**Background**

Owners of 1/14 hydraulic excavators load sand and fine gravel into scale tippers. They need a hydraulic clamshell bucket that turns under power and hangs from the stick. They run and repair their machines themselves, usually at a club site far from a workshop. This is a premium product: cost matters, but after strength and tight seals. We expect to build 300 a year.

**Goals**

- Carry 0.7 kg of dry sand.
- Open at least 130 mm between the lips.
- Close with at least 25 N at the teeth of each shell throughout the stroke.
- Turn through at least 240 degrees, at 60 degrees/s, with at least 1.1 N m available.
- Hang free and find plumb: at least 170 degrees of swing in all in the plane of the boom, and 50 degrees of sway to each side.
- Let the owner change teeth, hoses and joint pins with hand tools.

**Constraints**

- Closed, the shells must dip into a tipper body: at most 120 mm long and 85 mm wide.
- From the hanging pivot to the tooth tips, closed: at most 200 mm, or the boom can't clear the tipper's side.
- Empty mass at most 1.1 kg.
- The excavator's hitch hooks one 5 mm pin and locks in a 5 mm bore 37.7 mm away. It needs a clear width of 32.6 mm at both.
- The only power is oil at 4 MPa from two valve sections, through four small quick couplers with M3 x 0.5 studs. There is no electric supply at the stick.
- Hoses are 2.5 mm outside and 1.5 mm inside, with M3 fittings.
- It works outdoors in wet sand, with oil at 20 to 60 C.

## Design

**What the oil has to do**

The oil sets the forces. A shell pivoting near its top has its tooth tips about 85 mm from the pivot, so 25 N there is 2.1 N m per shell. The full bucket puts about 16 N on the hitch (0.94 kg + 0.7 kg), which is small. The harder cases are oil pressure in small housings, and the loaded bucket swinging into its end stops.

**Getting two shells and a drive under 200 mm**

A cylinder standing upright between the shells is the obvious layout. With an 18 mm stroke, mine is 58 mm between its pins when retracted. The carrier gives only 28 mm above the shell pivots, and the room below them is for the load, so an upright cylinder adds about 30 mm to a 182 mm bucket and breaks the limit. I lay it across the top instead, between tall lugs on both shells. It extends to close, which uses the full piston area.

The pivots are 68 mm apart and the cranks are 10 mm long. The crank's lever is shortest with the bucket open, at 8.6 mm, so 2.1 N m needs about 245 N. An 8 mm bore gives 201 N at 4 MPa. A 10 mm bore gives 314 N, or about 300 N after seal friction. When it opens the bucket, the 4 mm rod pulls with 264 N, and its 2.3 mm thread relief sees 264 N / 4.15 mm² = 64 MPa.

A cylinder that floats between two shells lets either one open alone. A diagonal link therefore runs from above one pivot to below the other and makes them turn together. Cylinder and link lie 9.9 mm either side of the centre. The link's long thread and lock nut bring the lips to the centre line.

Each shell is a rolled skin of 1.2 mm steel between 1.5 mm sides, 72 mm apart inside, silver-brazed round a stepped cross tube. Steel castings with 2.5 mm walls would add about 0.2 kg over two 91 x 72 mm skins and four sides of 2,700 mm². That takes 0.94 kg past 1.1 kg, and 300 sets don't repay the tooling. Tabs and shoulders place most of the laser-cut pieces; a rod through the pivot holes lines up the lugs, and the borders are clamped. The pivot holes are reamed in line after brazing, because heat moves them. The teeth are bolted-on stainless strips, five on one shell and six on the other, so that they interleave.

**Turning it without a leak**

A rack and pinion is easy to seal with O-rings. With a 10 mm pinion, 240 degrees takes 21 mm of travel. Teeth, travel and two 5 mm pistons already need 52 mm across the axis, in the space where the hoses loop. A single vane fits a 40 mm round housing. With a chamber 22 mm across and 10 mm high and a 12 mm hub, it gives 4 MPa x 10 x (11² - 6²)/2 = 1.70 N m, or about 1.49 N m after friction. A chamber 8 mm high would give 1.16 N m, and what the oil loses on its way would take that below 1.1 N m at speed.

The vane's problem is its edges. A bare metal vane with 0.02 mm clearance round 20 mm of edge, 5 mm thick, leaks about 0.27 ml/s in oil of 40 mPa s. Turning at 60 degrees/s needs only 0.45 ml/s, and the load would creep. So rubber closes the whole line between the chambers: one moulding bonded on shaft and vane, and one frame round the stop block, each squeezed 17%, or 14% at the vane's tip. Two 688 ball bearings with picked shims keep the rotor's rubber-covered ends 0.15 mm clear of floor and roof, so that only the sealing lips touch.

The housings are turned aluminium, to save mass at the top. Oil on the full chamber area, 302 mm², pushes them apart with 1.2 kN, or 200 N on each of six M3 screws. An M3 cross screw takes the torque from shaft to collar: 1.70 N m across 8 mm is 212 N a side. The 3.9 N m blow described below makes it 490 N, or 97 MPa; an A2-70 screw yields at about 260 MPa in shear.

The motor is so small that a valve thrown wide open could whip the load into the stop block. Each of the rotator's ports therefore ends in a 0.25 mm orifice, drilled through the last 0.5 mm of wall before the chamber. Orifices in the hose nipples would be lost when a plain nipple, which looks the same, took their place. They are short for the sake of cold oil: in oil of 100 mPa s, two of 1.5 mm would take 1.5 MPa at 60 degrees/s, and these take 0.6 MPa. With the banjo bolt out, a thin wire cleans them.

**Hanging plumb, but not spinning back**

A ball joint would hang well, but the rotator's housing would spin instead of the shells. Two crossed pins 23 mm apart hang as freely and carry the torque. The yoke's tongue, 6.8 x 4 mm, stands in a slot in the rotator's cap. At 1.70 N m it twists at 1700/(0.237 x 6.8 x 4²) = 66 MPa. The blow on the rotator's stop is harder. With an 8 mm chamber and 1.5 mm orifices I estimate it at up to 3.1 N m with hot oil, and a 3.04 mm tongue yields at about 3.2 N m. The short orifices pass about a fifth more hot oil, but the taller chamber takes a quarter more for each degree, so the vane lands no faster and presses a quarter harder: 3.9 N m at most. That is about 151 MPa, which S235 would not stand, so the tongue is S355 and yields at about 5.3 N m.

A 2.5 mm stud on the yoke ends the swing before the rotator's fittings reach the adapter. At the nib of the adapter plate the loaded bucket puts 1.8 N m / 8.9 mm = 200 N on it, about 160 MPa above its foot. At the other end it runs up the plate's smooth back with a much shorter lever, and I estimate 380 to 610 MPa. It is made of quenched and tempered 42CrMo4 for that end. The estimate leaves out the blow of a swinging bucket and what brazing takes from the steel's yield point.

The adapter is two 1.9 mm plates, 32.6 mm apart, with brazed bosses that double the length of the pin bores. A cross plate carries the coupler block.

**Hoses**

Four hoses run in long loops from the coupler block. Two end on the rotator. Two end on a port block beside it, where swivels feed two more hoses that wind round the rotator to the cylinder. The supply hoses have 190 to 210 mm between fittings, and I estimate that the worst pose needs 184 mm. That is too close to show that they reach, so their lengths must be settled at full swing and sway.

**Building and repairing**

Shells, carrier, yoke, adapter and barrel are brazed, reamed and painted first. The cylinder is built and leak-tested on the bench with its front hose crimped in, because that fitting ends up inside the carrier. The collar goes on the carrier, then cylinder, link and shells are hung. The rotator is filled with its chamber mouth up, so that the seals are in view. Its shaft goes into the collar, then yoke and adapter are pinned on. The remaining hose ends come last, at mid travel.

**Check against the brief**

- Closed shells: met, 108 x 77 mm over the borders.
- Hanging pivot to tooth tips: met, 182 mm closed. The teeth dip to 191 mm as they swing through.
- Opening: met, 145 mm.
- Closing force: 300 N x 8.6 mm / 85 mm = 30 N at its lowest, with the bucket open. Pin friction and the oil's losses in motion still come off that, so 25 N isn't shown until they are worked out.
- Payload: not met by calculation. Struck level the shells hold about 0.30 litre, or 0.48 kg of dry sand. The rest must heap round the carrier, but at sand's 34 degrees a heap on the 101 x 72 mm opening adds only 0.07 litre, 0.59 kg in all. The shells must be wider and deeper, to a size still to be worked out, which adds mass and, by a longer lever, takes from the 30 N at the teeth.
- Rotation: 270 degrees between the stops, met; how freely the two hoses wound round the rotator follow it is to be tested. Torque is 1.49 N m with estimated friction, to be tested. The 60 degrees/s through the orifices is also to be tested. At that speed, in oil of 100 mPa s, the orifices take 0.6 MPa and the hoses and fittings 0.2 MPa, which leaves 3.2 MPa x 425 mm³ - 0.21 N m = 1.15 N m. With friction only estimated, that doesn't prove 1.1 N m; if friction exceeds 0.26 N m, the chamber must be taller. ISO VG 32 oil is thinner than that at 20 C; VG 46 is thicker and would leave no reserve.
- Swing and sway: 190 degrees in all and 56 degrees each side between the stops, met only if the hoses reach. How well the empty bucket finds plumb against the stiffness of four hoses is to be tested.
- Mass: 0.94 kg by estimate, to be weighed.
- Hitch and oil supply: met. The 5 mm pin and bore are 37.7 mm apart, the plates 32.6 mm, which may only come out wider. Four M3 x 0.5 plugs feed 2.5 mm hoses.
- Hand-tool repairs: met for teeth and pins, which bolts, screws and E-clips hold. Hoses are to be tested, since one is crimped into the cylinder's front fitting inside the carrier; a way for the owner to renew it must be found. The pressed bushes and the rotator's inner seals need a press, and the vane's seal is replaced with its shaft.
- Wet sand: to be tested. The shell bushes have no seals and will wear, and the rod has no wiper. Both must be added.
- Cost: not costed.

One more weak spot remains. The stud's far stop isn't shown to carry the swinging bucket and won't carry the excavator's force, so the hitch must not be driven past it. This stays open: the plate needs a nib at that end too, and the stud a size to suit that force. The model below doesn't have these, the bush seals, the rod wiper or the wider and deeper shells yet, and they hold up its release.

design.py (build123d, millimetres) builds the pieces and their assembly, and ends with product, the parts list, where each made piece names the folder of its shop programs. Its other words: bodies: what moves as one, the first standing still; joins: how the copies of a body hold; joints: a tree, each at 0 in the pose drawn; holds_by: the pair that keeps a setting, or hand, or load; lifted: off the floor for this move; stops: copies that meet at the end of a range; loops: pins that close a linkage; cables: drawn only; order: each copy with the way it comes from, and how far; show: about six seconds of the product at work; stands: false if it is held, hung or bolted down; mounted: what a wall, door or bench holds; part_of: the larger machine; in_place: wound, tied or threaded where it sits; carries: the load of its use; yearly: how many are made in a year; spec: the ratings, loads, sizes and flows of such a product; drives: what moves each axis; tools: tool points with their payload. Part 1 of 2:

FILE: design.py
"""Hydraulic clamshell bucket with rotator, for a 1/14 radio-controlled excavator."""
from math import acos, atan2, cos, degrees, dist, radians, sin, sqrt

from build123d import *


# ---- Stock and fits
T09, T12, T15, T19, T23, T27, T40 = 0.91, 1.21, 1.52, 1.9, 2.28, 2.66, 4  # sheet gauges
PLAY = 0.04  # off the shaft of a running fit
PRESS = 0.03  # on a pressed bush, whose bore closes by as much
SIDE_PLAY = 0.3  # a side, where brazed pieces turn beside each other
BRAZE_GAP = 0.1  # round a tab or spigot
LEAD = 0.3  # lead-in chamfers
CLEARANCE = {1.6: 1.8, 2: 2.2, 3: 3.2}  # holes for screws, ISO 273
TAP_DRILL = {1.6: 1.25, 2: 1.6, 3: 2.5, 4: 3.3}
TAP_LEAD = 1.5  # a blind hole is drilled so much deeper than its thread
RING_GROOVE_W, RING_GROOVE_DEPTH = 1.3, 0.8  # for O-rings of 1 mm cord
PORT, HOSE = 3, 2.5  # oil ports M3 x 0.5, hose 2.5 x 1.5
OIL_WAY = 1.2

# ---- Shells. Grab frame: origin between the pivots, x across them, y along them, z up the rotator
PIVOT_X, PIVOT_D = 34, 6
SHELL_IN = 72  # between the sides
BACK_AT, BACK_R, RIM = (-15.5, -8), 67.3, 2  # the skin's arc; the sides stand proud of it by RIM
LIP_ANGLE, TOP_ANGLE = 22, 91.5  # ends of that arc, from straight down
LIP_GAP, SEAM_GAP = 0.04, 0.5
SEAM_TOP, SHOULDER, THROAT = -14.4, (35, -8.3), (38.7, -1)
EAR_AT, EAR_R = (43.5, -5.5), 10.3
TONGUE_TOP, TONGUE_LOW, TONGUE_DEPTH = -24.7, -39.5, 3.2
BORDER_W, BORDER_SLOPE, BORDER_PROUD = 9, 10, 0.3
TUBE_AT, TUBE_D, TUBE_WALL, TUBE_VENT = (43.5, -7), 11.112, 2.4, 3
INNER_SEAT, OUTER_SEAT, PIVOT_SEAT, SIDE_SEAT, SEAT_LEAD = 10.3, 9.5, 8.7, 7.9, 0.15  # the tube's steps: each lug and side stops on a shoulder
LIP_TAB, TOP_TAB = (2.5, 6.5), (86.5, 90)  # skin tabs under the borders: mm along the lip, degrees
LUG_EAR_R, LUG_R, LUG_HUB_R, LUG_TIP_R, LUG_TAIL = 7.4, 6.6, 5, 3.4, (47.5, -26, 2)
CRANK, CRANK_LEAN, LINK_LEAN = 10, 23, 53  # pin radius; tall lugs lean out, link lugs hang inward
FORK_Y, FORK_GAP = 9.9, 7  # the cylinder lies at -FORK_Y, the timing link at +FORK_Y
PIN_D = 4
TOOTH_PITCH, TOOTH_ROOT_W, TOOTH_TIP_W, TOOTH_BEVEL, TOOTH_LAND = 13, 6.2, 3.6, 25, 0.3
STRIP_L, STRIP_BACK, STRIP_BOLT, STRIP_ROOT, STRIP_TIP = 71.4, 2, 5.4, 8.2, 15.2  # from the end of the arc
STRIP_BOLTS = {5: (-2, -1, 1, 2), 6: (-2.5, -0.5, 0.5, 2.5)}  # in tooth pitches, by the number of teeth
SKIN_R = BACK_R - T12
LIP_L = (BACK_AT[0] + SKIN_R * sin(radians(LIP_ANGLE)) - LIP_GAP / 2) / cos(radians(LIP_ANGLE))
CRANK_AT = (PIVOT_X + CRANK * sin(radians(CRANK_LEAN)), CRANK * cos(radians(CRANK_LEAN)))
LINK_AT = (PIVOT_X - CRANK * sin(radians(LINK_LEAN)), -CRANK * cos(radians(LINK_LEAN)))
TUBE_L, TUBE_BORE = SHELL_IN + 2 * T15, TUBE_D - 2 * TUBE_WALL
INNER_Y, OUTER_Y = FORK_Y - FORK_GAP / 2 - T19, FORK_Y + FORK_GAP / 2  # the faces of a fork's lugs that look to the shell's middle

# ---- Carrier
CARRIER_W, CARRIER_TOP, CARRIER_HALF_TOP, CARRIER_SLOPE = 44, 28, 17.5, 56.5
CARRIER_EYE_R, CARRIER_WAIST_R, CARRIER_HEEL, ARCH_Z, ARCH_R = 6.5, 6, (23, -9, 3.5), -8, 50
WINDOW, WINDOW_Z, WINDOW_HOLES, WINDOW_HOLE_D = (24.5, 10), 3, (27.4, 11), 1.6
FRAME_START, FRAME_END, FRAME_BAR, FRAME_LEG, FRAME_TAB = 1.9, 21, 2.5, 2.5, (16.5, 20)  # down the slope
TOP_TAB_W = 12
TIE_Z, TIE_W, TIE_TAB_W = -5.7, 12, 4
BOSS_D, BOSS_H, BOSS_SPIGOT_D, BUSH_D = 12.5, 2, 10, 8
CARRIER_IN = CARRIER_W - 2 * T19
LUG_Y = CARRIER_W / 2 + BOSS_H + SIDE_PLAY  # inner face of a pivot lug
SHAFT_L, SHAFT_THREAD = 2 * (LUG_Y + T19), 8

# ---- Cylinder: lengths from the barrel's pin
BORE, ROD_D, STROKE, RESERVE = 10, 4, 18, 0.5
BARREL_D, BARREL_START, BARREL_FLOOR, BARREL_END = 14, 9.5, 11, 46.5
EYE_W, EYE_R, EYE_NECK, EYE_NECK_H = FORK_GAP - 2 * SIDE_PLAY, 4, 8, 6
HEEL_R, REAR_PAD, REAR_SEAT, REAR_PORT, FEED_D, FEED_END = 4.2, 6, 5.3, 4.4, 3.8, 3.5
PISTON_L, PISTON_CHAMFER, HONE_SHORT = 5, 0.7, 0.5
PISTON_HUB_D, PISTON_HUB_L, PISTON_TAP, PISTON_DRILL, GLAND_RECESS_D = 5.6, 2, 5.4, 6.2, 6  # the rod's hole is blind: no oil passes it
GLAND_THREAD, GLAND_PITCH, GLAND_RELIEF_D, GLAND_THREAD_L, GLAND_TAP_L, GLAND_BORE_L = 12, 0.75, 10.9, 4.4, 5.6, 6.8  # its crests clear both O-rings
GLAND_SEAT_D, SEAT_RAMP, BORE_RAMP = 10.6, 0.7, 0.9  # the front port opens into the gland's seat, which the piston's ring passes untouched
GLAND_NOSE_D, GLAND_NOSE_L, GLAND_FLANGE, GLAND_RING, GLAND_ROD_RING = 8, 2, 1.8, 2.9, 6
GLAND_KEY_R, GLAND_KEY_D, GLAND_KEY_DEPTH = 4.2, 1.5, 1.5
PORT_BOSS_D, PORT_BOSS_L, PORT_BOSS_SEAT = 7, 3.8, 6
FRONT_PORT_DIP = 8.5  # a straight driver reaches its bolt through the carrier's window, over the timing link
ROD_END_L, LINK_SET_L, RELIEF_W, RELIEF_D, ROD_CHAMFER = 4.6, 9, 0.9, 2.3, 0.4  # M3 ends
GLAND_AT = BARREL_FLOOR + STROKE + PISTON_L + RESERVE
GLAND_L = BARREL_END - GLAND_AT
FRONT_PORT = GLAND_AT + GLAND_NOSE_L / 2
PISTON_AT = BARREL_FLOOR + STROKE
ROD_AT = PISTON_AT + PISTON_L + PISTON_HUB_L
ROD_L = 2 * CRANK_AT[0] - EYE_NECK - ROD_AT  # between its shoulders
LINK_SPAN = dist((-CRANK_AT[0], CRANK_AT[1]), LINK_AT)
LINK_L = LINK_SPAN - 2 * EYE_NECK - (LINK_SET_L - ROD_END_L)
LUG_PIN_HEAD, LUG_PIN_GRIP = (5.4, 0.8), FORK_GAP + 2 * T19 + SIDE_PLAY
CLIP_GROOVE_D, CLIP_GROOVE_W, PIN_TAIL = 3.2, 0.7, 1.2  # DIN 6799 3.2

# ---- Rotator: heights from the underside of its housing
ROTATOR_Z, ROTATOR_D, LOWER_H, UPPER_H = 45, 40, 9, 14
COLLAR_D, COLLAR_H, HUB_D, COLLAR_HUB_H, COLLAR_PILOT_H, NECK_H, NECK_BORE = 32.5, 8.5, 12, 3.5, 1.5, 4.7, 8.3
COLLAR_BOLT_R, COLLAR_BOLTS, CROSS_SEAT, CROSS_SEAT_D, CROSS_HOLE_D, CROSS_TAP_END = 13.3, 4, 11.5, 6.5, 3.1, 9.5  # the bolts' ends stand inside the carrier
SPINDLE_D, JOURNAL_D, BEARING_D, BEARING_W, BEARING_RELIEF = 8, 10, 16, 5, (13, 0.3)  # bearing 688
# The bearings hold the shaft against each other. The lower one's shim sets the hub midway in the chamber, within 0.03, and takes the hanging load;
# the upper one's shim, under the cap, leaves 0.02 of end play at most and takes the push of digging. The rotor is VANE_GAP clear of floor and roof.
SHIM_D, SHIM_T, RING_ROOM = 15.9, 0.2, 0.1  # RING_ROOM: at the face of an outer ring that has no shim
JOURNAL_PLAY, JOURNAL_GROOVE_D = 0.1, 8.35  # only the O-rings touch the bores
CHAMBER_Z, CHAMBER_D, CHAMBER_H, VANE_W, VANE_GAP, ROTATION = 9.5, 22, 10, 5, 0.15, 270
VANE_ROOT, VANE_TIP, KEYWAY_W, TANG_D, TANG_L = 5.1, 9.8, 5.05, 4, 6  # the tang is pressed into the hub, and the keyway clocks the blade
# Rubber closes the whole line between the two chambers: one moulding round both ends of the hub and the ends and tip of the vane, one frame round the stop block.
SEAL_T, SQUEEZE, LIP_W = 1, 0.2, 0.6  # from the metal to the chamber's faces; drawn free, so squeezed 17%
STOP_SEAL_W, STOP_GROOVE_W = 1.1, 1.6
FLOOR, WEB, SPIGOT_D = 1.3, 3, 19.5
REGISTER_D, REGISTER_PLAY, REGISTER_Z = 28, 0.02, 5.4  # the upper housing's skirt centres it in the lower one
MOUTH_D, MOUTH_LEAD, MOUTH_STEP = 22.2, (23.2, 1.2), 0.3  # two ramps squeeze the seals into the chamber; the seal plate plugs the bore past both
PLATE_Z, PLATE_RING_Z, PLATE_RECESS_D = 5.2, 7, 16.4
DOWEL_D, DOWEL_L, DOWEL_SLIP_D, DOWEL_LEAD_D, DOWEL_DEPTH, DOWELS_AT = 2, 12, 2.05, 2.6, 2.3, ((8.6, -2.35), (8.6, 2.35))
BLOCK_NOSE, BLOCK_HEEL, BLOCK_FACE = 18, 20, (6.2, 8.8)  # half angles at hub and wall; where the vane lands
BLOCK_GAP, BLOCK_END_GAP = 0.1, 0.05
SCREW_R, CAP_SCREWS, BODY_SCREWS, NOTCH_W, NOTCH_DEPTH = 17.5, (90, 270), (30, 150, 210, 330), 5.8, 3.5
PORT_ANGLES, PORT_Z, PORT_FACE, PORT_FACE_D, PORT_TAP, PORT_DRILL, JET_D = (245, 295), 13.7, 19.4, 8.4, 4.5, 7.9, 0.25  # flat-bottomed, 0.5 short of the chamber; the jet through that wall is the orifice
CAP_RIM, CAP_CONE_TOP, CLEVIS_D, CLEVIS_SLOT, CLEVIS_ROUND = 1.7, 6, 12.5, 4.3, 3
CLEVIS_PIN_Z, CLEVIS_BELOW, CLEVIS_ABOVE, CLEVIS_PIN_HEAD = 37.8, 3.8, 4.7, (7, 1.8)
ARM_Y, ARM_REACH, LEG_LOW = (6, 18), 27, 5  # the bracket
PORT_BLOCK_T, PORT_BLOCK_L, PORT_BLOCK_Z, BLOCK_PORTS, BLOCK_SCREWS = 8, 12.5, (3, 21.5), (7, 17.5), (9, 15)
CLEVIS_PIN_GRIP = CLEVIS_D + 0.15
BEARING_Z = FLOOR + SHIM_T
JOURNAL_Z = BEARING_Z + BEARING_W
ROOF = CHAMBER_Z + CHAMBER_H
HUB_Z, HUB_L = CHAMBER_Z + SEAL_T, CHAMBER_H - 2 * SEAL_T
BLOCK_H = CHAMBER_H - 2 * BLOCK_END_GAP
TOP_BEARING_Z = ROOF + WEB
BRACKET_Z = LOWER_H + UPPER_H
CAP_Z = BRACKET_Z + T15
SPINDLE_LOW, SPINDLE_TOP = CARRIER_TOP - ROTATOR_Z + 0.5, TOP_BEARING_Z + BEARING_W - 0.2
CROSS_Z = CARRIER_TOP + COLLAR_H / 2 - ROTATOR_Z
SPINDLE_RINGS = (CHAMBER_Z - 1.35, ROOF + 1.35)
CAP_RECESS = TOP_BEARING_Z + BEARING_W + SHIM_T - CAP_Z
BLOCK_SCREW_Z = sum(BLOCK_PORTS) / 2

# ---- Yoke: heights from the clevis pin
YOKE_H, YOKE_IN, TONGUE_R, BAR_LOW, BAR_TOP, BAR_TAB_H = 23, 25.5, 3.4, 6.8, 16.8, 3
CHEEK_R, CHEEK_FOOT_W = 6, 8
STOP_STUD_D, STOP_STUD_L, STOP_STUD_Z = 2.5, 2.8, 14.1  # on one cheek; it ends the swing on the flag plate's nib and on its back
STOP_SHANK_D, STOP_FOOT_D, STOP_FOOT_H = 2, 3.8, 0.6
YOKE_BUSH_D, YOKE_FLANGE = 7, (9, 0.6)

# ---- Adapter: origin on the swing pin. The excavator's hitch takes its second 5 mm pin and its open bore
ADAPTER_IN, HITCH_D, ADAPTER_EYE_R = 32.6, 5, 7.3
HITCH_AT = ((0, 0), (-14, 19.6), (-46, 39.5))
FLAG_TURN, FLAG_ARM, FLAG_R, FLAG_TIP_R = (124, 146, -31), 8.7, 5.3, 2
ADAPTER_BACK = ((0, 16.3), (-8.5, 25.3), (-43, 46), (-57, 48.2))
ADAPTER_TIP, ADAPTER_TIP_R, ADAPTER_BELLY = (-72.7, 41), 7, ((-40, 29.6), (-13.5, 10))
NIB = ((-11.2, 5), (-10.6, -3.6), (-6.8, -1.6))
PIN_BOSS_D, SCREW_BOSS_FLATS, HITCH_THREAD = 11, 4, 5
PIN_SPIGOT_D, SCREW_SPIGOT_D = 7, 3.2  # they centre the bosses in the plates
CROSS_AT, CROSS_LEAN, CROSS_SPAN, CROSS_TAB = (-57.7, 35.7), 33, (-1, 18), (1, 5.5)
COUPLER_SPAN, COUPLER_W, COUPLER_H, COUPLER_WAY_Z = (0.5, 16.5), 24, 8, 3.2
COUPLER_BOLTS, CROSS_HOLE = ((3.3, -9.5), (3.3, 9.5), (10.5, 0)), (2.5, 0)
PLUG_ROW, COUPLER_PORTS = 7.5, (-9.3, -3.1, 3.1, 9.3)
COUPLER_TAP, COUPLER_DRILL, COUPLER_BOLT_TAP = 4, 5, 4.5
ADAPTER_OUT = ADAPTER_IN / 2 + 2 * T19  # face of the bosses
HITCH_L = 2 * ADAPTER_OUT + T09 + 0.3

# ---- Bought fittings
BANJO_W, BANJO_H, BANJO_SEAT, BANJO_WAY_Z, BANJO_TIP, GASKET_T, SLEEVE_D = 7.5, 7, 5, 2.8, 8.2, 1, 3.8
STUD_L, SWIVEL_L, NIPPLE_L, SOCKET_L, SMALL_GASKET_T = 3.2, 24, 6, 3, 0.5  # STUD_L: the thread in the port

LEAN, TURNED, SWAYED, SWUNG = 23, -21, 38, 4
GROUND = BACK_R + RIM + BACK_AT[0] * cos(radians(LEAN)) - BACK_AT[1] * sin(radians(LEAN))
SWING, SWAY = [-121, 69.5], [SWAYED - 56.5, SWAYED + 56.5]

VANE_SEAT = Plane((0, VANE_ROOT, CHAMBER_Z + CHAMBER_H / 2), x_dir=(1, 0, 0), z_dir=(0, 1, 0))
PORT_SEATS = [Plane((-REAR_SEAT, 0, REAR_PORT), x_dir=(0, 1, 0), z_dir=(-1, 0, 0)),
              Plane(Rot(Z=-FRONT_PORT_DIP) * Pos(0, PORT_BOSS_SEAT, FRONT_PORT) * Rot(X=-90))]
STOP_SEAT = Pos(Z=CHAMBER_Z + BLOCK_END_GAP) * Rot(Z=-90)
ON_FLOOR = (Align.CENTER, Align.CENTER, Align.MIN)
HANGING = (Align.CENTER, Align.CENTER, Align.MAX)


def polar(r, angle, centre=(0, 0)):
    return (centre[0] + r * cos(radians(angle)), centre[1] + r * sin(radians(angle)))


def on_back(r, angle):
    """A point on an arc about the centre of a shell's back, by its angle from straight down."""
    return polar(r, angle - 90, BACK_AT)


def on_lip(along, r=BACK_R):
    """A point on the flat lip, which runs on from the arc of radius r."""
    return polar(along, 180 + LIP_ANGLE, on_back(r, LIP_ANGLE))


def on_slope(along, under=0):
    """A point down the carrier's sloping end, and under its face."""
    return polar(under, -90 - CARRIER_SLOPE, polar(along, -CARRIER_SLOPE, (CARRIER_HALF_TOP, CARRIER_TOP)))


def on_cross(along, above=0):
    """A point of the adapter, along and above the underside of its cross plate."""
    return polar(above, 90 - CROSS_LEAN, polar(along, 180 - CROSS_LEAN, CROSS_AT))


def flag_screw(k):
    return polar(FLAG_ARM, FLAG_TURN[k], HITCH_AT[k])


def near(sketch, *points):
    """The corners of a sketch that lie nearest to these points."""
    return [sketch.vertices().sort_by_distance((*p, 0))[0] for p in points]


def belt(*wheels):
    """The outline of a belt laid anticlockwise round circles (x, y, r); a negative r is a hollow corner."""
    pairs = list(zip(wheels, wheels[1:] + wheels[:1]))
    ways = [degrees(atan2(b[1] - a[1], b[0] - a[0]) - acos((a[2] - b[2]) / dist(a[:2], b[:2]))) for a, b in pairs]
    with BuildSketch() as outline:
        with BuildLine():
            for (a, b), way, after in zip(pairs, ways, ways[1:] + ways[:1]):
                Line(polar(a[2], way, a), polar(b[2], way, b))
                turn = (after - way) % 360 - (360 if b[2] < 0 else 0)
                ThreePointArc(*(polar(b[2], way + turn * f, b) for f in (0, 0.5, 1)))
        make_face()
    return outline.sketch


def half_section(*points):
    """The sketch of a turned piece, from (diameter, z) corners."""
    with BuildSketch(Plane.XZ) as section:
        with BuildLine():
            Polyline(*[(d / 2, z) for d, z in points], close=True)
        make_face()
    return section.sketch


def groove(d, start, width=RING_GROOVE_W, depth=RING_GROOVE_DEPTH):
    """The corners of a groove in diameter d; a negative depth goes outward from a bore."""
    return [(d, start), (d - 2 * depth, start), (d - 2 * depth, start + width), (d, start + width)]


def bore_lead(d, low, high):
    """The corners of a through bore with a lead-in at both ends, from the top down."""
    return [(d + 2 * LEAD, high), (d, high - LEAD), (d, low + LEAD), (d + 2 * LEAD, low)]


# ======== Shells
def side_outline(tongue, proud=0):
    """A shell's side; tongue is 1 for the shell with the tongues, -1 for that with the notches."""
    x, r, ear = SEAM_GAP / 2, BACK_R + RIM + proud, EAR_R + proud
    lip = (x, BACK_AT[1] - sqrt(r**2 - (x - BACK_AT[0]) ** 2))
    nose = (THROAT[0], EAR_AT[1] + sqrt(ear**2 - (EAR_AT[0] - THROAT[0]) ** 2))
    tip = x - tongue * TONGUE_DEPTH
    seam = [(x, TONGUE_LOW), (tip, TONGUE_LOW + TONGUE_DEPTH), (tip, TONGUE_TOP - TONGUE_DEPTH), (x, TONGUE_TOP)]
    with BuildSketch() as outline:
        with BuildLine():
            Polyline(lip, *seam, (x, SEAM_TOP), SHOULDER, THROAT, nose)
            RadiusArc(nose, polar(ear, 0, EAR_AT), ear)
            Line(polar(ear, 0, EAR_AT), on_back(r, 90))
            RadiusArc(on_back(r, 90), lip, r)
        make_face()
        fillet(near(outline, *seam, (x, SEAM_TOP), SHOULDER), 1)
        fillet(near(outline, THROAT, nose), 2.5)
    return outline.sketch


def side(tongue):
    with BuildPart() as plate:
        extrude(side_outline(tongue), T15, dir=(0, 0, 1))
        with BuildSketch():
            with Locations(TUBE_AT):
                Circle((SIDE_SEAT + BRAZE_GAP) / 2)
            with Locations(on_lip(sum(LIP_TAB) / 2, BACK_R - T12 / 2)):
                Rectangle(LIP_TAB[1] - LIP_TAB[0] + 2 * BRAZE_GAP, T15, rotation=LIP_ANGLE)
            with Locations(on_back(BACK_R - T12 / 2, sum(TOP_TAB) / 2)):
                Rectangle(BACK_R * radians(TOP_TAB[1] - TOP_TAB[0]) + 2 * BRAZE_GAP, T15, rotation=sum(TOP_TAB) / 2)
        extrude(amount=T15, mode=Mode.SUBTRACT)
    return plate.part


def border(tongue):
    """The doubler along a side's seam and top, which also covers the tube's end and the skin's tabs."""
    r, centre = EAR_R + BORDER_PROUD, (EAR_AT[0], BACK_AT[1])
    heel = polar(r, BORDER_SLOPE - 90, centre)
    corner = polar((heel[0] - BORDER_W) / cos(radians(BORDER_SLOPE)), 180 + BORDER_SLOPE, heel)
    far = (BACK_R + RIM + 20, -(BACK_R + RIM + 20))
    with BuildPart() as plate:
        extrude(side_outline(tongue, BORDER_PROUD), T09, dir=(0, 0, 1))
        with BuildSketch() as field:
            with BuildLine():
                Polyline(heel, corner, (BORDER_W, far[1]), far, (far[0], centre[1]), polar(r, 0, centre))
                RadiusArc(polar(r, 0, centre), heel, r)
            make_face()
            fillet(near(field, corner), 2)
        extrude(amount=T09, dir=(0, 0, 1), mode=Mode.SUBTRACT)
    return plate.part


def make_tongue_side():
    return side(1)


def make_notch_side():
    return side(-1)


def make_tongue_border():
    return border(1)


def make_notch_border():
    return border(-1)


def skin_section(lip=None, arc=None):
    """A stretch of the skin's section: of its flat lip (mm, from and to) or of its arc (degrees)."""
    with BuildSketch(Plane.XZ) as section:
        with BuildLine():
            if lip:
                Polyline(on_lip(lip[0]), on_lip(lip[1]), on_lip(lip[1], SKIN_R), on_lip(lip[0], SKIN_R), close=True)
            else:
                for r in (BACK_R, SKIN_R):
                    CenterArc(BACK_AT, r, arc[0] - 90, arc[1] - arc[0])
                for angle in arc:
                    Line(on_back(BACK_R, angle), on_back(SKIN_R, angle))
        make_face()
    return section.sketch


def lip_plane(along=0):
    """On the outside of a lip: x toward its edge, z out of the shell."""
    x, z = on_lip(along)
    a = radians(LIP_ANGLE)
    return Plane((x, 0, z), x_dir=(-cos(a), 0, -sin(a)), z_dir=(sin(a), 0, -cos(a)))


def strip_bolts(teeth):
    return [(STRIP_BOLT, k * TOOTH_PITCH) for k in STRIP_BOLTS[teeth]]


def skin(teeth):
    with BuildPart() as sheet:
        extrude(skin_section(arc=(LIP_ANGLE, TOP_ANGLE)), SHELL_IN / 2, both=True)
        extrude(skin_section(lip=(0, LIP_L)), SHELL_IN / 2, both=True)
        extrude(skin_section(arc=TOP_TAB), TUBE_L / 2 - BRAZE_GAP, both=True)
        extrude(skin_section(lip=LIP_TAB), TUBE_L / 2 - BRAZE_GAP, both=True)
        with Locations(lip_plane()), Locations(*strip_bolts(teeth)):
            Hole(CLEARANCE[1.6] / 2, T12)
    return sheet.part


def make_tongue_skin():
    return skin(5)


def make_notch_skin():
    return skin(6)


def strip_outline(teeth):
    corners = [(STRIP_BACK, STRIP_L / 2), (STRIP_BACK, -STRIP_L / 2), (STRIP_ROOT, -STRIP_L / 2)]
    for k in range(teeth):
        y = (k - (teeth - 1) / 2) * TOOTH_PITCH
        corners += [(STRIP_ROOT, y - TOOTH_ROOT_W / 2), (STRIP_TIP, y - TOOTH_TIP_W / 2), (STRIP_TIP, y + TOOTH_TIP_W / 2), (STRIP_ROOT, y + TOOTH_ROOT_W / 2)]
    corners.append((STRIP_ROOT, STRIP_L / 2))
    if teeth == 6:  # its outer teeth run out into the ends
        corners = corners[:3] + corners[4:-2] + corners[-1:]
    with BuildSketch() as outline:
        Polygon(*corners, align=None)
        with Locations(*strip_bolts(teeth)):
            Circle(CLEARANCE[1.6] / 2, mode=Mode.SUBTRACT)
    return outline.sketch


def tooth_strip(teeth):
    with BuildPart() as strip:
        extrude(strip_outline(teeth), T12)
        with BuildSketch(Plane.XZ):  # the bevel on the tips
            edge = (STRIP_TIP, TOOTH_LAND)
            Polygon(edge, (STRIP_TIP, 2 * T12), polar(4 * T12, 180 - TOOTH_BEVEL, edge), align=None)
        extrude(amount=STRIP_L, both=True, mode=Mode.SUBTRACT)
    return strip.part


def make_five_tooth_strip():
    return tooth_strip(5)


def make_six_tooth_strip():
    return tooth_strip(6)


def make_cross_tube():
    half = [(TUBE_D, INNER_Y)]
    for d, end in ((INNER_SEAT, OUTER_Y), (OUTER_SEAT, LUG_Y), (PIVOT_SEAT, SHELL_IN / 2), (SIDE_SEAT, TUBE_L / 2)):
        half += [(d, half[-1][1]), (d, end - SEAT_LEAD), (d - 2 * SEAT_LEAD, end)]
    half.append((TUBE_BORE, TUBE_L / 2))
    with BuildPart() as tube:
        revolve(half_section(*half, *[(d, -z) for d, z in half[::-1]]), Axis.Z)
        with Locations(Plane((0, TUBE_D / 2, 0), z_dir=(0, 1, 0))):  # vent for the heat of joining
            Hole(TUBE_VENT / 2, TUBE_D / 2)
    return tube.part


def lug(seat, *wheels, pin=None):
    """A rib that sits on a step of the cross tube and against the skin, bored for the pivot shaft."""
    with BuildPart() as plate:
        with BuildSketch():
            add(belt(LUG_TAIL, (*TUBE_AT, LUG_EAR_R), *wheels))
            with Locations(BACK_AT):
                Circle(SKIN_R, mode=Mode.INTERSECT)
        extrude(amount=T19)
        with Locations(TUBE_AT):
            Hole((seat + BRAZE_GAP) / 2)
        with Locations((PIVOT_X, 0)):
            Hole(PIVOT_D / 2)
        if pin:
            with Locations(pin):
                Hole(PIN_D / 2)
    return plate.part


def make_pivot_lug():
    return lug(PIVOT_SEAT, (PIVOT_X, 0, LUG_R))


def crank_lug(seat):
    return lug(seat, (*CRANK_AT, LUG_TIP_R), (PIVOT_X, 0, LUG_HUB_R), pin=CRANK_AT)


def make_tall_lug():
    return crank_lug(OUTER_SEAT)


def make_inner_tall_lug():
    return crank_lug(INNER_SEAT)


def timing_lug(seat):
    return lug(seat, (PIVOT_X, 0, LUG_R), (*LINK_AT, LUG_TIP_R), pin=LINK_AT)


def make_link_lug():
    return timing_lug(OUTER_SEAT)


def make_inner_link_lug():
    return timing_lug(INNER_SEAT)


def make_pivot_shaft():
    d = PIVOT_D - PLAY
    with BuildPart() as shaft:
        revolve(half_section((0, 0), (d - 2 * LEAD, 0), (d, LEAD), (d, SHAFT_L - LEAD), (d - 2 * LEAD, SHAFT_L), (0, SHAFT_L)), Axis.Z)
        with Locations(Plane.XY.offset(SHAFT_L), Plane.YX):
            Hole(4 / 2, SHAFT_THREAD)  # M4
            Hole(TAP_DRILL[4] / 2, SHAFT_THREAD + TAP_LEAD)
    return shaft.part


# ======== Carrier
def make_carrier_side():
    corner = on_slope(0.55, 1)
    waist = on_slope(FRAME_END + 1, -CARRIER_WAIST_R)
    half = [CARRIER_HEEL, (PIVOT_X, 0, CARRIER_EYE_R), (*waist, -CARRIER_WAIST_R), (corner[0], CARRIER_TOP - 1, 1)]
    with BuildPart() as plate:
        extrude(belt(*half, *[(-x, z, r) for x, z, r in half[::-1]], (0, ARCH_Z - ARCH_R, -ARCH_R)), T19, dir=(0, 0, 1))
        with BuildSketch():
            with Locations((0, WINDOW_Z)):
                RectangleRounded(*WINDOW, 1.5)
                with GridLocations(*WINDOW_HOLES, 2, 2):
                    Circle(WINDOW_HOLE_D / 2)
            with GridLocations(2 * PIVOT_X, 0, 2, 1):
                Circle((BOSS_SPIGOT_D + BRAZE_GAP) / 2)
            with Locations((0, CARRIER_TOP)):
                Rectangle(TOP_TAB_W + BRAZE_GAP, 2 * T23)
            with Locations((0, TIE_Z)):
                Rectangle(TIE_TAB_W + BRAZE_GAP, T15 + BRAZE_GAP)
            x, z = on_slope(sum(FRAME_TAB) / 2)
            for way in (1, -1):
                with Locations((way * x, z)):
                    Rectangle(FRAME_TAB[1] - FRAME_TAB[0] + BRAZE_GAP, 2 * T19, rotation=-way * CARRIER_SLOPE)
        extrude(amount=T19, mode=Mode.SUBTRACT)
    return plate.part


def collar_bolts():
    return [polar(COLLAR_BOLT_R, (k + 0.5) * 360 / COLLAR_BOLTS) for k in range(COLLAR_BOLTS)]


def make_carrier_top():
    half = CARRIER_HALF_TOP + (FRAME_START - T23 * sin(radians(CARRIER_SLOPE))) / cos(radians(CARRIER_SLOPE))
    with BuildPart() as plate:
        with BuildSketch():
            Rectangle(2 * half, CARRIER_IN)
            Rectangle(TOP_TAB_W, CARRIER_W)
        extrude(amount=T23)
        Hole(HUB_D / 2 + BRAZE_GAP)
        with Locations(*collar_bolts()):
            Hole(2 / 2)  # M2
    return plate.part


def make_end_frame():
    with BuildPart() as plate:
        with BuildSketch():
            with Locations(((FRAME_START + FRAME_END) / 2, 0)):
                Rectangle(FRAME_END - FRAME_START, CARRIER_IN)
            with Locations((sum(FRAME_TAB) / 2, 0)):
                Rectangle(FRAME_TAB[1] - FRAME_TAB[0], CARRIER_W)
            with Locations((FRAME_START + FRAME_BAR, 0)):
                RectangleRounded(2 * FRAME_END, CARRIER_IN - 2 * FRAME_LEG, 2.5, align=(Align.MIN, Align.CENTER), mode=Mode.SUBTRACT)
        extrude(amount=T19)
    return plate.part


def make_carrier_tie():
    with BuildPart() as plate:
        with BuildSketch():
            Rectangle(TIE_W, CARRIER_IN)
            Rectangle(TIE_TAB_W, CARRIER_W)
        extrude(amount=T15)
    return plate.part


def make_pivot_boss():
    with BuildPart() as boss:
        revolve(half_section((BOSS_SPIGOT_D - 2 * LEAD, -T19), (BOSS_SPIGOT_D, LEAD - T19), (BOSS_SPIGOT_D, 0), (BOSS_D, 0), (BOSS_D, BOSS_H - LEAD),
                             (BOSS_D - 2 * LEAD, BOSS_H), *bore_lead(BUSH_D, -T19, BOSS_H)), Axis.Z)
    return boss.part


def make_pivot_bush():
    d, length = BUSH_D + PRESS, T19 + BOSS_H
    with BuildPart() as bush:
        revolve(half_section((d - 2 * LEAD, 0), (d, LEAD), (d, length), *bore_lead(PIVOT_D + PRESS, 0, length)), Axis.Z)
    return bush.part


# ======== Cylinder and timing link
def heel_outline():
    """The barrel's eye from the side, in (x, z): round its pin, up to the pad of the rear port, on to the barrel."""
    pad, top = -REAR_PAD, REAR_PORT - PORT_BOSS_D / 2 - 0.8
    return belt((0, 0, HEEL_R), (HEEL_R - 0.5, BARREL_FLOOR, 0.5), (pad + 0.5, BARREL_FLOOR, 0.5), (pad + 2, top, 2))


def barrel_mouth():
    """From the bore to the core of the thread, as (diameter, z): a ramp for the piston's ring, the gland's seat, a ramp for the gland's ring."""
    mouth = BARREL_END - GLAND_BORE_L
    return [(BORE, GLAND_AT - BORE_RAMP), (GLAND_SEAT_D, GLAND_AT), (GLAND_SEAT_D, mouth - SEAT_RAMP), (GLAND_THREAD - GLAND_PITCH, mouth)]


def make_barrel():
    """Its axis is z and its pin lies along y; the rear port looks to -x, the front port nearly to +y."""
    thread, core, honed = BARREL_END - GLAND_TAP_L, GLAND_THREAD - GLAND_PITCH, BARREL_FLOOR + HONE_SHORT
    with BuildPart() as barrel:
        revolve(half_section((0, BARREL_START), (BARREL_D, BARREL_START), (BARREL_D, BARREL_END - LEAD), (BARREL_D - 2 * LEAD, BARREL_END), (0, BARREL_END)), Axis.Z)
        with BuildSketch(Plane.XZ):
            add(heel_outline())
            with Locations((0, BARREL_START)):
                Rectangle(2 * BARREL_D, BARREL_D, align=(Align.CENTER, Align.MIN), mode=Mode.SUBTRACT)
        extrude(amount=EYE_W / 2, both=True)
        revolve(half_section((0, FEED_END), (FEED_D, FEED_END), (FEED_D, BARREL_FLOOR), (BORE - 0.2, BARREL_FLOOR), (BORE - 0.2, honed), (BORE, honed),
                             *barrel_mouth(), (core, thread), (GLAND_THREAD, thread), (GLAND_THREAD, BARREL_END - LEAD / 2), (GLAND_THREAD + LEAD, BARREL_END),
                             (0, BARREL_END)), Axis.Z, mode=Mode.SUBTRACT)
        with Locations(Plane.XZ):
            Hole(PIN_D / 2)
        with Locations(*PORT_SEATS):
            Cylinder((PORT_BOSS_D + BRAZE_GAP) / 2, PORT_BOSS_L, align=ON_FLOOR, mode=Mode.SUBTRACT)
            Hole(OIL_WAY / 2, REAR_SEAT)
    return barrel.part


def make_port_boss():
    with BuildPart() as boss:
        revolve(half_section((PORT, 0), (PORT_BOSS_D - 2 * LEAD, 0), (PORT_BOSS_D, LEAD), (PORT_BOSS_D, PORT_BOSS_L), (PORT, PORT_BOSS_L)), Axis.Z)
    return boss.part


def make_piston():
    d, top = BORE - PLAY, PISTON_L + PISTON_HUB_L
    with BuildPart() as piston:
        revolve(half_section((0, 0), (d - 2 * PISTON_CHAMFER, 0), (d, PISTON_CHAMFER), *groove(d, (PISTON_L - RING_GROOVE_W) / 2),
                             (d, PISTON_L - LEAD), (d - 2 * LEAD, PISTON_L), (PISTON_HUB_D, PISTON_L), (PISTON_HUB_D, top - LEAD),
                             (PISTON_HUB_D - 2 * LEAD, top), (0, top)), Axis.Z)
        with Locations((0, 0, top)):
            Hole(3 / 2, PISTON_TAP)  # M3
            Hole(TAP_DRILL[3] / 2, PISTON_DRILL)
    return piston.part


def make_gland():
    """From its nose at z = 0: the annulus of the front port, a land with an O-ring, the thread, the flange."""
    d, top = GLAND_SEAT_D - PLAY, GLAND_L + GLAND_FLANGE
    thread = GLAND_L - GLAND_THREAD_L
    with BuildPart() as gland:
        revolve(half_section((GLAND_NOSE_D, 0), (GLAND_NOSE_D, GLAND_NOSE_L), (d - 2 * LEAD, GLAND_NOSE_L), (d, GLAND_NOSE_L + LEAD), *groove(d, GLAND_RING),
                             (d, thread), (GLAND_THREAD, thread + GLAND_PITCH), *groove(GLAND_THREAD, GLAND_L - RING_GROOVE_W, depth=(GLAND_THREAD - GLAND_RELIEF_D) / 2)[:3],
                             (BARREL_D, GLAND_L), (BARREL_D, top - LEAD), (BARREL_D - 2 * LEAD, top), *bore_lead(ROD_D, 0, top)[:2],
                             *groove(ROD_D, GLAND_ROD_RING, depth=-RING_GROOVE_DEPTH)[::-1], *bore_lead(ROD_D, PISTON_HUB_L, top)[2:],
                             (GLAND_RECESS_D, PISTON_HUB_L), (GLAND_RECESS_D, 0)), Axis.Z)
        with Locations((0, 0, top)), PolarLocations(GLAND_KEY_R, 2):  # for a pin spanner
            Hole(GLAND_KEY_D / 2, GLAND_KEY_DEPTH)
    return gland.part


def rod(d, length, far_end):
    """A rod between shoulders at z = 0 and length, with an M3 end and its relief at each."""
    top = length + far_end
    with BuildPart() as bar:
        revolve(half_section((0, -ROD_END_L), (RELIEF_D, -ROD_END_L), (3, 0.35 - ROD_END_L), (3, -RELIEF_W), (RELIEF_D, -RELIEF_W), (RELIEF_D, 0),
                             (d - ROD_CHAMFER, 0), (d, ROD_CHAMFER), (d, length - ROD_CHAMFER), (d - ROD_CHAMFER, length),
                             (RELIEF_D, length), (RELIEF_D, length + RELIEF_W), (3, length + RELIEF_W), (3, top - 0.35), (RELIEF_D, top), (0, top)), Axis.Z)
    return bar.part


def make_piston_rod():
    return rod(ROD_D - PLAY, ROD_L, ROD_END_L)


def make_link_rod():
    return rod(ROD_D, LINK_L, LINK_SET_L)


def eye_outline():
    corner = (EYE_NECK - 0.5, EYE_NECK_H / 2 - 0.5)
    return belt((0, 0, EYE_R), (corner[0], -corner[1], 0.5), (*corner, 0.5))


def make_rod_eye():
    with BuildPart() as eye:
        extrude(eye_outline(), EYE_W / 2, both=True)
        Hole(PIN_D / 2)
        with Locations(Plane.YZ.offset(EYE_NECK)):
            Hole(3 / 2, EYE_NECK)  # M3
    return eye.part


def clip_pin(head, grip, round_off):
    """A headed 4 mm pin with a groove for an E-clip; its shank points to +z."""
    d, end = PIN_D - PLAY, grip + CLIP_GROOVE_W + PIN_TAIL
    with BuildPart() as pin:
        revolve(half_section((0, -head[1]), (head[0] - 2 * round_off, -head[1]), (head[0], round_off - head[1]), (head[0], 0), (d, 0),
                             *groove(d, grip, CLIP_GROOVE_W, (d - CLIP_GROOVE_D) / 2), (d, end - LEAD), (d - 2 * LEAD, end), (0, end)), Axis.Z)
    return pin.part


def make_lug_pin():
    return clip_pin(LUG_PIN_HEAD, LUG_PIN_GRIP, 0.2)


def make_clevis_pin():
    return clip_pin(CLEVIS_PIN_HEAD, CLEVIS_PIN_GRIP, 0.6)


# ======== Rotator
def make_collar():
    hub = COLLAR_H + COLLAR_HUB_H
    with BuildPart() as collar:
        revolve(half_section((HUB_D - 2 * LEAD, -COLLAR_PILOT_H), (HUB_D, LEAD - COLLAR_PILOT_H), (HUB_D, 0), (COLLAR_D - 2 * LEAD, 0), (COLLAR_D, LEAD),
                             (COLLAR_D, COLLAR_H - LEAD), (COLLAR_D - 2 * LEAD, COLLAR_H), (HUB_D, COLLAR_H), (HUB_D, hub - LEAD), (HUB_D - 2 * LEAD, hub),
                             *bore_lead(SPINDLE_D, -COLLAR_PILOT_H, hub)), Axis.Z)
        with Locations(*collar_bolts()):
            Hole(CLEARANCE[2] / 2)
        with Locations(Plane((0, CROSS_SEAT, COLLAR_H / 2), z_dir=(0, 1, 0))):  # the cross screw, M3 in the far side
            Cylinder(CROSS_SEAT_D / 2, COLLAR_D / 2, align=ON_FLOOR, mode=Mode.SUBTRACT)
            Hole(CROSS_HOLE_D / 2, CROSS_SEAT)
            Hole(3 / 2, CROSS_SEAT + CROSS_TAP_END)
            Hole(TAP_DRILL[3] / 2, CROSS_SEAT + CROSS_TAP_END + TAP_LEAD)
    return collar.part


def screw_places(angles=CAP_SCREWS + BODY_SCREWS):
    return [polar(SCREW_R, a) for a in angles]


def make_lower_housing():
    relief, top = BEARING_Z - BEARING_RELIEF[1], LOWER_H
    with BuildPart() as housing:
        revolve(half_section((NECK_BORE, -NECK_H), (HUB_D - 2 * LEAD, -NECK_H), (HUB_D, LEAD - NECK_H), (HUB_D, 0), (ROTATOR_D - 2 * LEAD, 0), (ROTATOR_D, LEAD),
                             (ROTATOR_D, top - LEAD), (ROTATOR_D - 2 * LEAD, top), (REGISTER_D + 2 * LEAD, top), (REGISTER_D, top - LEAD),
                             (REGISTER_D, PLATE_Z), (BEARING_D + 2 * LEAD, PLATE_Z), (BEARING_D, PLATE_Z - LEAD), (BEARING_D, FLOOR),
                             (BEARING_RELIEF[0], FLOOR), (BEARING_RELIEF[0], relief), (NECK_BORE, relief)), Axis.Z)
        with Locations(*screw_places()):
            Hole(3 / 2)  # M3
    return housing.part


def make_seal_plate():
    """The chamber's floor. Its top land is pressed into the bore and keeps a square edge, so no oil runs round it from one chamber to the other."""
    d, land, root = MOUTH_D - PLAY, CHAMBER_D + PRESS, PLATE_RING_Z + RING_GROOVE_W
    recess, relief = JOURNAL_Z + RING_ROOM, JOURNAL_Z + BEARING_RELIEF[1]
    with BuildPart() as plate:
        revolve(half_section((PLATE_RECESS_D, PLATE_Z), (d - 2 * LEAD, PLATE_Z), (d, PLATE_Z + LEAD), (d, PLATE_RING_Z - LEAD / 2), (d - LEAD, PLATE_RING_Z),
                             *groove(d, PLATE_RING_Z)[1:3], (land, root), (land, CHAMBER_Z), *bore_lead(JOURNAL_D, relief, CHAMBER_Z),
                             (BEARING_RELIEF[0], relief), (BEARING_RELIEF[0], recess), (PLATE_RECESS_D, recess)), Axis.Z)
    return plate.part


def port_plane(angle):
    """On the spot face of a rotator port, z outward."""
    return Plane((*polar(PORT_FACE, angle), PORT_Z), x_dir=(*polar(1, angle - 90), 0), z_dir=(*polar(1, angle), 0))


def notches(angles):
    """Counterbores on the screw circle that open through the rim."""
    with BuildSketch() as slots:
        for angle in angles:
            with Locations(polar(SCREW_R + NOTCH_W / 2, angle)):
                SlotCenterToCenter(NOTCH_W, NOTCH_W, rotation=angle)
    return slots.sketch


def dowel_holes():
    """Where the stop block's dowels enter the chamber's roof."""
    return [(*tuple((STOP_SEAT * Pos(*p)).position)[:2], ROOF) for p in DOWELS_AT]


def make_upper_housing():
    seat, relief, top = TOP_BEARING_Z - RING_ROOM, TOP_BEARING_Z - BEARING_RELIEF[1], SPINDLE_TOP
    skirt, step = REGISTER_D - REGISTER_PLAY, PLATE_RING_Z + RING_GROOVE_W
    with BuildPart() as housing:
        revolve(half_section((skirt - 2 * LEAD, REGISTER_Z), (skirt, REGISTER_Z + LEAD), (skirt, LOWER_H), (ROTATOR_D - 2 * LEAD, LOWER_H), (ROTATOR_D, LOWER_H + LEAD),
                             (ROTATOR_D, BRACKET_Z - LEAD), (ROTATOR_D - 2 * LEAD, BRACKET_Z), (SPIGOT_D, BRACKET_Z), (SPIGOT_D, top - LEAD), (SPIGOT_D - 2 * LEAD, top),
                             (BEARING_D + 2 * LEAD, top), (BEARING_D, top - LEAD), (BEARING_D, seat), (BEARING_RELIEF[0], seat),
                             (BEARING_RELIEF[0], relief), (JOURNAL_D, relief), (JOURNAL_D, ROOF + LEAD), (JOURNAL_D + 2 * LEAD, ROOF), (CHAMBER_D, ROOF),
                             (CHAMBER_D, step + MOUTH_STEP), (MOUTH_D, step), (MOUTH_D, REGISTER_Z + MOUTH_LEAD[1]), (MOUTH_LEAD[0], REGISTER_Z)), Axis.Z)
        extrude(Plane.XY.offset(BRACKET_Z) * notches(CAP_SCREWS + BODY_SCREWS), -NOTCH_DEPTH, mode=Mode.SUBTRACT)
        with Locations(*screw_places()):
            Hole(CLEARANCE[3] / 2, 2 * BRACKET_Z)
        with Locations(*[Plane(p, z_dir=(0, 0, -1)) for p in dowel_holes()]):
            CounterSinkHole(DOWEL_SLIP_D / 2, DOWEL_LEAD_D / 2, DOWEL_DEPTH, counter_sink_angle=118)
        with Locations(*map(port_plane, PORT_ANGLES)):
            Cylinder(PORT_FACE_D / 2, 2, align=ON_FLOOR, mode=Mode.SUBTRACT)
            Hole(PORT / 2, PORT_TAP)
            Hole(TAP_DRILL[PORT] / 2, PORT_DRILL)
            Hole(JET_D / 2, PORT_FACE - HUB_D / 2)
    return housing.part


def make_vane():
    """Its tang points to -z, its length lies along y."""
    d = TANG_D + PRESS
    with BuildPart() as vane:
        Box(VANE_W, HUB_L, VANE_TIP - VANE_ROOT, align=ON_FLOOR)
        revolve(half_section((0, 0), (0, -TANG_L), (d - 2 * LEAD, -TANG_L), (d, LEAD - TANG_L), (d, 0)), Axis.Z)
    return vane.part


def rotor_outline():
    """Hub and vane as their rubber covers them, seen along the shaft."""
    with BuildSketch() as outline:
        Rectangle(VANE_W, CHAMBER_D, align=(Align.CENTER, Align.MIN))
        Circle(CHAMBER_D / 2 - VANE_GAP, mode=Mode.INTERSECT)
        Circle(HUB_D / 2)
    return outline.sketch

def make_vane_seal():
    """Moulded onto shaft and vane. Its lip runs round the hub's edge, out along the vane, down the tip, and back in the same way."""
    with BuildPart() as seal:
        extrude(Plane.XY.offset(CHAMBER_Z + VANE_GAP) * rotor_outline(), CHAMBER_H - 2 * VANE_GAP)
        with BuildSketch(Plane.XY.offset(CHAMBER_Z - SQUEEZE)):
            Rectangle(LIP_W, CHAMBER_D / 2 + SQUEEZE, align=(Align.CENTER, Align.MIN))
            Circle(HUB_D / 2)
            Circle(HUB_D / 2 - LIP_W, mode=Mode.SUBTRACT)
        extrude(amount=CHAMBER_H + 2 * SQUEEZE)
        with BuildSketch(Plane.XY.offset(HUB_Z)):
            Rectangle(VANE_W, VANE_TIP, align=(Align.CENTER, Align.MIN))
            Circle(HUB_D / 2)
        extrude(amount=HUB_L, mode=Mode.SUBTRACT)
        with Locations((0, 0, ROOF)):
            Hole((JOURNAL_D - JOURNAL_PLAY) / 2)
    return seal.part


def make_rotator_shaft():
    d, end, high = JOURNAL_D - JOURNAL_PLAY, SPINDLE_D - PLAY, HUB_Z + HUB_L
    lower, upper = (groove(d, z - RING_GROOVE_W / 2, depth=(d - JOURNAL_GROOVE_D) / 2) for z in SPINDLE_RINGS)
    with BuildPart() as shaft:
        revolve(half_section((0, SPINDLE_LOW), (end - 2 * LEAD, SPINDLE_LOW), (end, SPINDLE_LOW + LEAD), (end, BEARING_Z - 0.5), (SPINDLE_D, BEARING_Z),
                             (SPINDLE_D, JOURNAL_Z), (d, JOURNAL_Z), *lower, (d, HUB_Z), (HUB_D, HUB_Z), (HUB_D, high), (d, high), *upper,
                             (d, TOP_BEARING_Z), (SPINDLE_D, TOP_BEARING_Z), (SPINDLE_D, SPINDLE_TOP - LEAD), (SPINDLE_D - 2 * LEAD, SPINDLE_TOP), (0, SPINDLE_TOP)), Axis.Z)
        with Locations(VANE_SEAT):
            Box(KEYWAY_W, 2 * CHAMBER_H, HUB_D, align=ON_FLOOR, mode=Mode.SUBTRACT)
            Hole(TANG_D / 2, TANG_L + 0.5)
            Hole(TANG_D / 2 - 0.1, TANG_L + 1)
        with Locations(Plane((0, 0, CROSS_Z), z_dir=(0, 1, 0))):
            Hole(CROSS_HOLE_D / 2)
    return shaft.part


def block_outline():
    """The stop block, about +x. The vane lands on its flanks; their outer corners are cut back round the ports."""
    hub, wall, rest = HUB_D / 2 + BLOCK_GAP, CHAMBER_D / 2 - BLOCK_GAP, (360 - ROTATION) / 2
    flank = [polar(hub, BLOCK_NOSE), *(polar(VANE_W / 2, rest - 90, polar(r, rest)) for r in BLOCK_FACE), polar(wall, BLOCK_HEEL)]
    other = [(x, -y) for x, y in flank]
    with BuildSketch() as outline:
        with BuildLine():
            Polyline(*flank)
            Polyline(*other)
            ThreePointArc(other[0], (hub, 0), flank[0])
            ThreePointArc(other[-1], (wall, 0), flank[-1])
        make_face()
    return outline.sketch


def stop_frame():
    """The section of the stop block's seal, in the block's (x, z): round its nose, top, heel and foot."""
    gap = (CHAMBER_D - HUB_D) / 2
    with BuildSketch(Plane.XZ) as frame:
        with Locations((HUB_D / 2 + gap / 2, BLOCK_H / 2)):
            Rectangle(gap + 2 * SQUEEZE, CHAMBER_H + 2 * SQUEEZE)
            Rectangle(gap - 2 * SEAL_T, CHAMBER_H - 2 * SEAL_T, mode=Mode.SUBTRACT)
    return frame.sketch


def make_stop_block():
    with BuildPart() as block:
        extrude(block_outline(), BLOCK_H, dir=(0, 0, 1))
        with Locations(*DOWELS_AT):
            Hole(DOWEL_D / 2)
        extrude(stop_frame(), STOP_GROOVE_W / 2, both=True, mode=Mode.SUBTRACT)
    return block.part


def make_stop_seal():
    with BuildPart() as seal:
        extrude(stop_frame(), STOP_SEAL_W / 2, both=True)
    return seal.part


def bracket_ring(reach):
    """The flat of the bracket: its ring, and its arm out to that reach."""
    with BuildSketch() as ring:
        Circle(ROTATOR_D / 2)
        with Locations((0, ARM_Y[0])):
            Rectangle(reach, ARM_Y[1] - ARM_Y[0], align=(Align.MAX, Align.MIN))
        Circle(SPIGOT_D / 2 + BRAZE_GAP, mode=Mode.SUBTRACT)
        with Locations(*screw_places(CAP_SCREWS)):
            Circle(CLEARANCE[3] / 2, mode=Mode.SUBTRACT)
    return ring.sketch


def make_bracket():
    bend = (2 * T15 - ARM_REACH, -T15)
    with BuildPart() as bracket:
        extrude(bracket_ring(-bend[0]), T15)
        with BuildSketch(Plane.XZ.offset(-ARM_Y[1])):
            with Locations(bend):
                Circle(2 * T15)
                Circle(T15, mode=Mode.SUBTRACT)
                Rectangle(2 * T15, 2 * T15, align=(Align.MAX, Align.MIN), mode=Mode.INTERSECT)
            with Locations((-ARM_REACH, bend[1])):
                Rectangle(T15, BRACKET_Z - T15 - LEG_LOW, align=(Align.MIN, Align.MAX))
        extrude(amount=ARM_Y[1] - ARM_Y[0])
        with Locations(Plane.YZ.offset(T15 - ARM_REACH)), Locations(*[(y, BLOCK_SCREW_Z - BRACKET_Z) for y in BLOCK_SCREWS]):
            Hole(CLEARANCE[2] / 2, T15)
    return bracket.part


def make_port_block():
    """x is out from the bracket's leg; the two oil ways run along z, tapped M3 right through."""
    with BuildPart() as block:
        with BuildSketch():
            with Locations((0, PORT_BLOCK_Z[0])):
                RectangleRounded(PORT_BLOCK_T, PORT_BLOCK_Z[1] - PORT_BLOCK_Z[0], 0.5, align=(Align.MIN, Align.MIN))
        extrude(amount=PORT_BLOCK_L)
        with Locations(*[(PORT_BLOCK_T / 2, z) for z in BLOCK_PORTS]):
            Hole(PORT / 2)
        with Locations(Plane.YZ), Locations(*[(BLOCK_SCREW_Z, y + PORT_BLOCK_L - ARM_Y[1]) for y in BLOCK_SCREWS]):
            Hole(2 / 2)  # M2
    return block.part


def make_cap():
    pin, recess = CLEVIS_PIN_Z - CAP_Z, CAP_RECESS
    top, relief, d = pin + CLEVIS_ABOVE, recess + BEARING_RELIEF[1] - SHIM_T, SPIGOT_D + 0.1
    nest, ledge = BEARING_D + 0.1, SPINDLE_TOP + RING_ROOM - CAP_Z  # the shim lies in the nest
    with BuildPart() as cap:
        revolve(half_section((d + 2 * LEAD, 0), (ROTATOR_D - 2 * LEAD, 0), (ROTATOR_D, LEAD), (ROTATOR_D, CAP_RIM), (CLEVIS_D, CAP_CONE_TOP), (CLEVIS_D, top), (0, top),
                             (0, relief), (BEARING_RELIEF[0], relief), (BEARING_RELIEF[0], recess), (nest, recess), (nest, ledge), (d, ledge), (d, LEAD)), Axis.Z)
        fillet(cap.edges().group_by(Axis.Z)[-1], CLEVIS_ROUND)
        extrude(Plane.XY.offset(CAP_RIM) * notches(CAP_SCREWS), CAP_CONE_TOP, mode=Mode.SUBTRACT)
        with Locations(*screw_places(CAP_SCREWS)):
            Hole(CLEARANCE[3] / 2)
        with Locations((0, 0, pin - CLEVIS_BELOW)):
            Box(CLEVIS_SLOT, 2 * CLEVIS_D, top, align=ON_FLOOR, mode=Mode.SUBTRACT)
        with Locations(Plane((0, 0, pin), z_dir=(1, 0, 0))):
            Hole(PIN_D / 2)
    return cap.part


# ======== Yoke
def make_yoke_bar():
    half = [(TONGUE_R, 0), (TONGUE_R, BAR_LOW), (YOKE_IN / 2 + T27, BAR_LOW), (YOKE_IN / 2 + T27, BAR_LOW + BAR_TAB_H), (YOKE_IN / 2, BAR_LOW + BAR_TAB_H), (YOKE_IN / 2, BAR_TOP)]
    with BuildPart() as bar:
        with BuildSketch() as outline:
            Polygon(*half, *[(-y, z) for y, z in half[::-1]], align=None)
            Circle(TONGUE_R)
            fillet(near(outline, half[1], (-TONGUE_R, BAR_LOW)), 2)
        extrude(amount=T40)
        Hole(PIN_D / 2)
    return bar.part


def make_yoke_cheek():
    foot = CHEEK_FOOT_W / 2 - 0.8
    with BuildPart() as cheek:
        extrude(belt((0, YOKE_H, CHEEK_R), (-foot, BAR_LOW + 0.8, 0.8), (foot, BAR_LOW + 0.8, 0.8)), T27, dir=(0, 0, 1))
        with Locations((0, BAR_LOW, 0)):
            Box(T40 + BRAZE_GAP, 2 * BAR_TAB_H, 2 * T27, mode=Mode.SUBTRACT)
        with Locations((0, YOKE_H)):
            Hole(YOKE_BUSH_D / 2)
        with Locations((0, STOP_STUD_Z)):
            Hole((STOP_SHANK_D + BRAZE_GAP) / 2)
    return cheek.part


def make_stop_stud():
    """Its shank is brazed in the cheek, and its foot onto the cheek's face."""
    d, low, edge = STOP_STUD_D, BRAZE_GAP - T27, LEAD / 2
    with BuildPart() as stud:
        revolve(half_section((0, low), (STOP_SHANK_D - 2 * edge, low), (STOP_SHANK_D, low + edge), (STOP_SHANK_D, 0), (STOP_FOOT_D, 0), (STOP_FOOT_D, STOP_FOOT_H / 3),
                             (d, STOP_FOOT_H), (d, STOP_STUD_L - edge), (d - 2 * edge, STOP_STUD_L), (0, STOP_STUD_L)), Axis.Z)
    return stud.part


def make_yoke_bush():
    d = YOKE_BUSH_D + PRESS
    with BuildPart() as bush:
        revolve(half_section((d - 2 * LEAD, -T27), (d, LEAD - T27), (d, 0), (YOKE_FLANGE[0], 0), YOKE_FLANGE, *bore_lead(HITCH_D + PRESS, -T27, YOKE_FLANGE[1])), Axis.Z)
    return bush.part


# ======== Adapter
def adapter_plate(nib, screws):
    start, tip_top, tip_low = polar(ADAPTER_EYE_R, 24), polar(ADAPTER_TIP_R, 92, ADAPTER_TIP), polar(ADAPTER_TIP_R, 275, ADAPTER_TIP)
    end = polar(ADAPTER_EYE_R, 215 if nib else 209)
    with BuildPart() as plate:
        with BuildSketch() as outline:
            with BuildLine():
                ThreePointArc(start, *ADAPTER_BACK[:2])
                Line(*ADAPTER_BACK[1:3])
                ThreePointArc(*ADAPTER_BACK[2:], tip_top)
                ThreePointArc(tip_top, polar(ADAPTER_TIP_R, 180, ADAPTER_TIP), tip_low)
                ThreePointArc(tip_low, *ADAPTER_BELLY)
                if nib:
                    ThreePointArc(ADAPTER_BELLY[1], *NIB[:2])
                    Polyline(*NIB[1:], end)
                else:
                    Line(ADAPTER_BELLY[1], end)
                ThreePointArc(end, polar(ADAPTER_EYE_R, 300), start)
            make_face()
            fillet(near(outline, *ADAPTER_BACK[1:3]), 8)
            if nib:
                fillet(near(outline, *NIB[1:]), 1)
            with Locations(on_cross(sum(CROSS_TAB) / 2, T15 / 2)):
                Rectangle(CROSS_TAB[1] - CROSS_TAB[0] + BRAZE_GAP, T15 + BRAZE_GAP, rotation=-CROSS_LEAN, mode=Mode.SUBTRACT)
        extrude(amount=T19, dir=(0, 0, 1))
        with Locations(*HITCH_AT):
            Hole((PIN_SPIGOT_D + BRAZE_GAP) / 2)
        with Locations(*map(flag_screw, screws)):
            Hole((SCREW_SPIGOT_D + BRAZE_GAP) / 2)
    return plate.part


def make_flag_plate():
    return adapter_plate(True, (0, 1, 2))


def make_keeper_plate():
    return adapter_plate(False, (0,))


def spigot(d):
    """The corners of a boss's spigot, which reaches through its plate."""
    return [(d - 2 * LEAD, -T19), (d, LEAD - T19), (d, 0)]


def make_pin_boss():
    with BuildPart() as boss:
        revolve(half_section(*spigot(PIN_SPIGOT_D), (PIN_BOSS_D, 0), (PIN_BOSS_D, T19 - LEAD), (PIN_BOSS_D - 2 * LEAD, T19), *bore_lead(HITCH_D, -T19, T19)), Axis.Z)
    return boss.part


def make_screw_boss():
    with BuildPart() as boss:
        with BuildSketch():
            RegularPolygon(SCREW_BOSS_FLATS / 2, 6, major_radius=False)
        extrude(amount=T19)
        revolve(half_section((0, -T19), *spigot(SCREW_SPIGOT_D), (0, 0)), Axis.Z)
        Hole(1.6 / 2)  # M1.6
    return boss.part
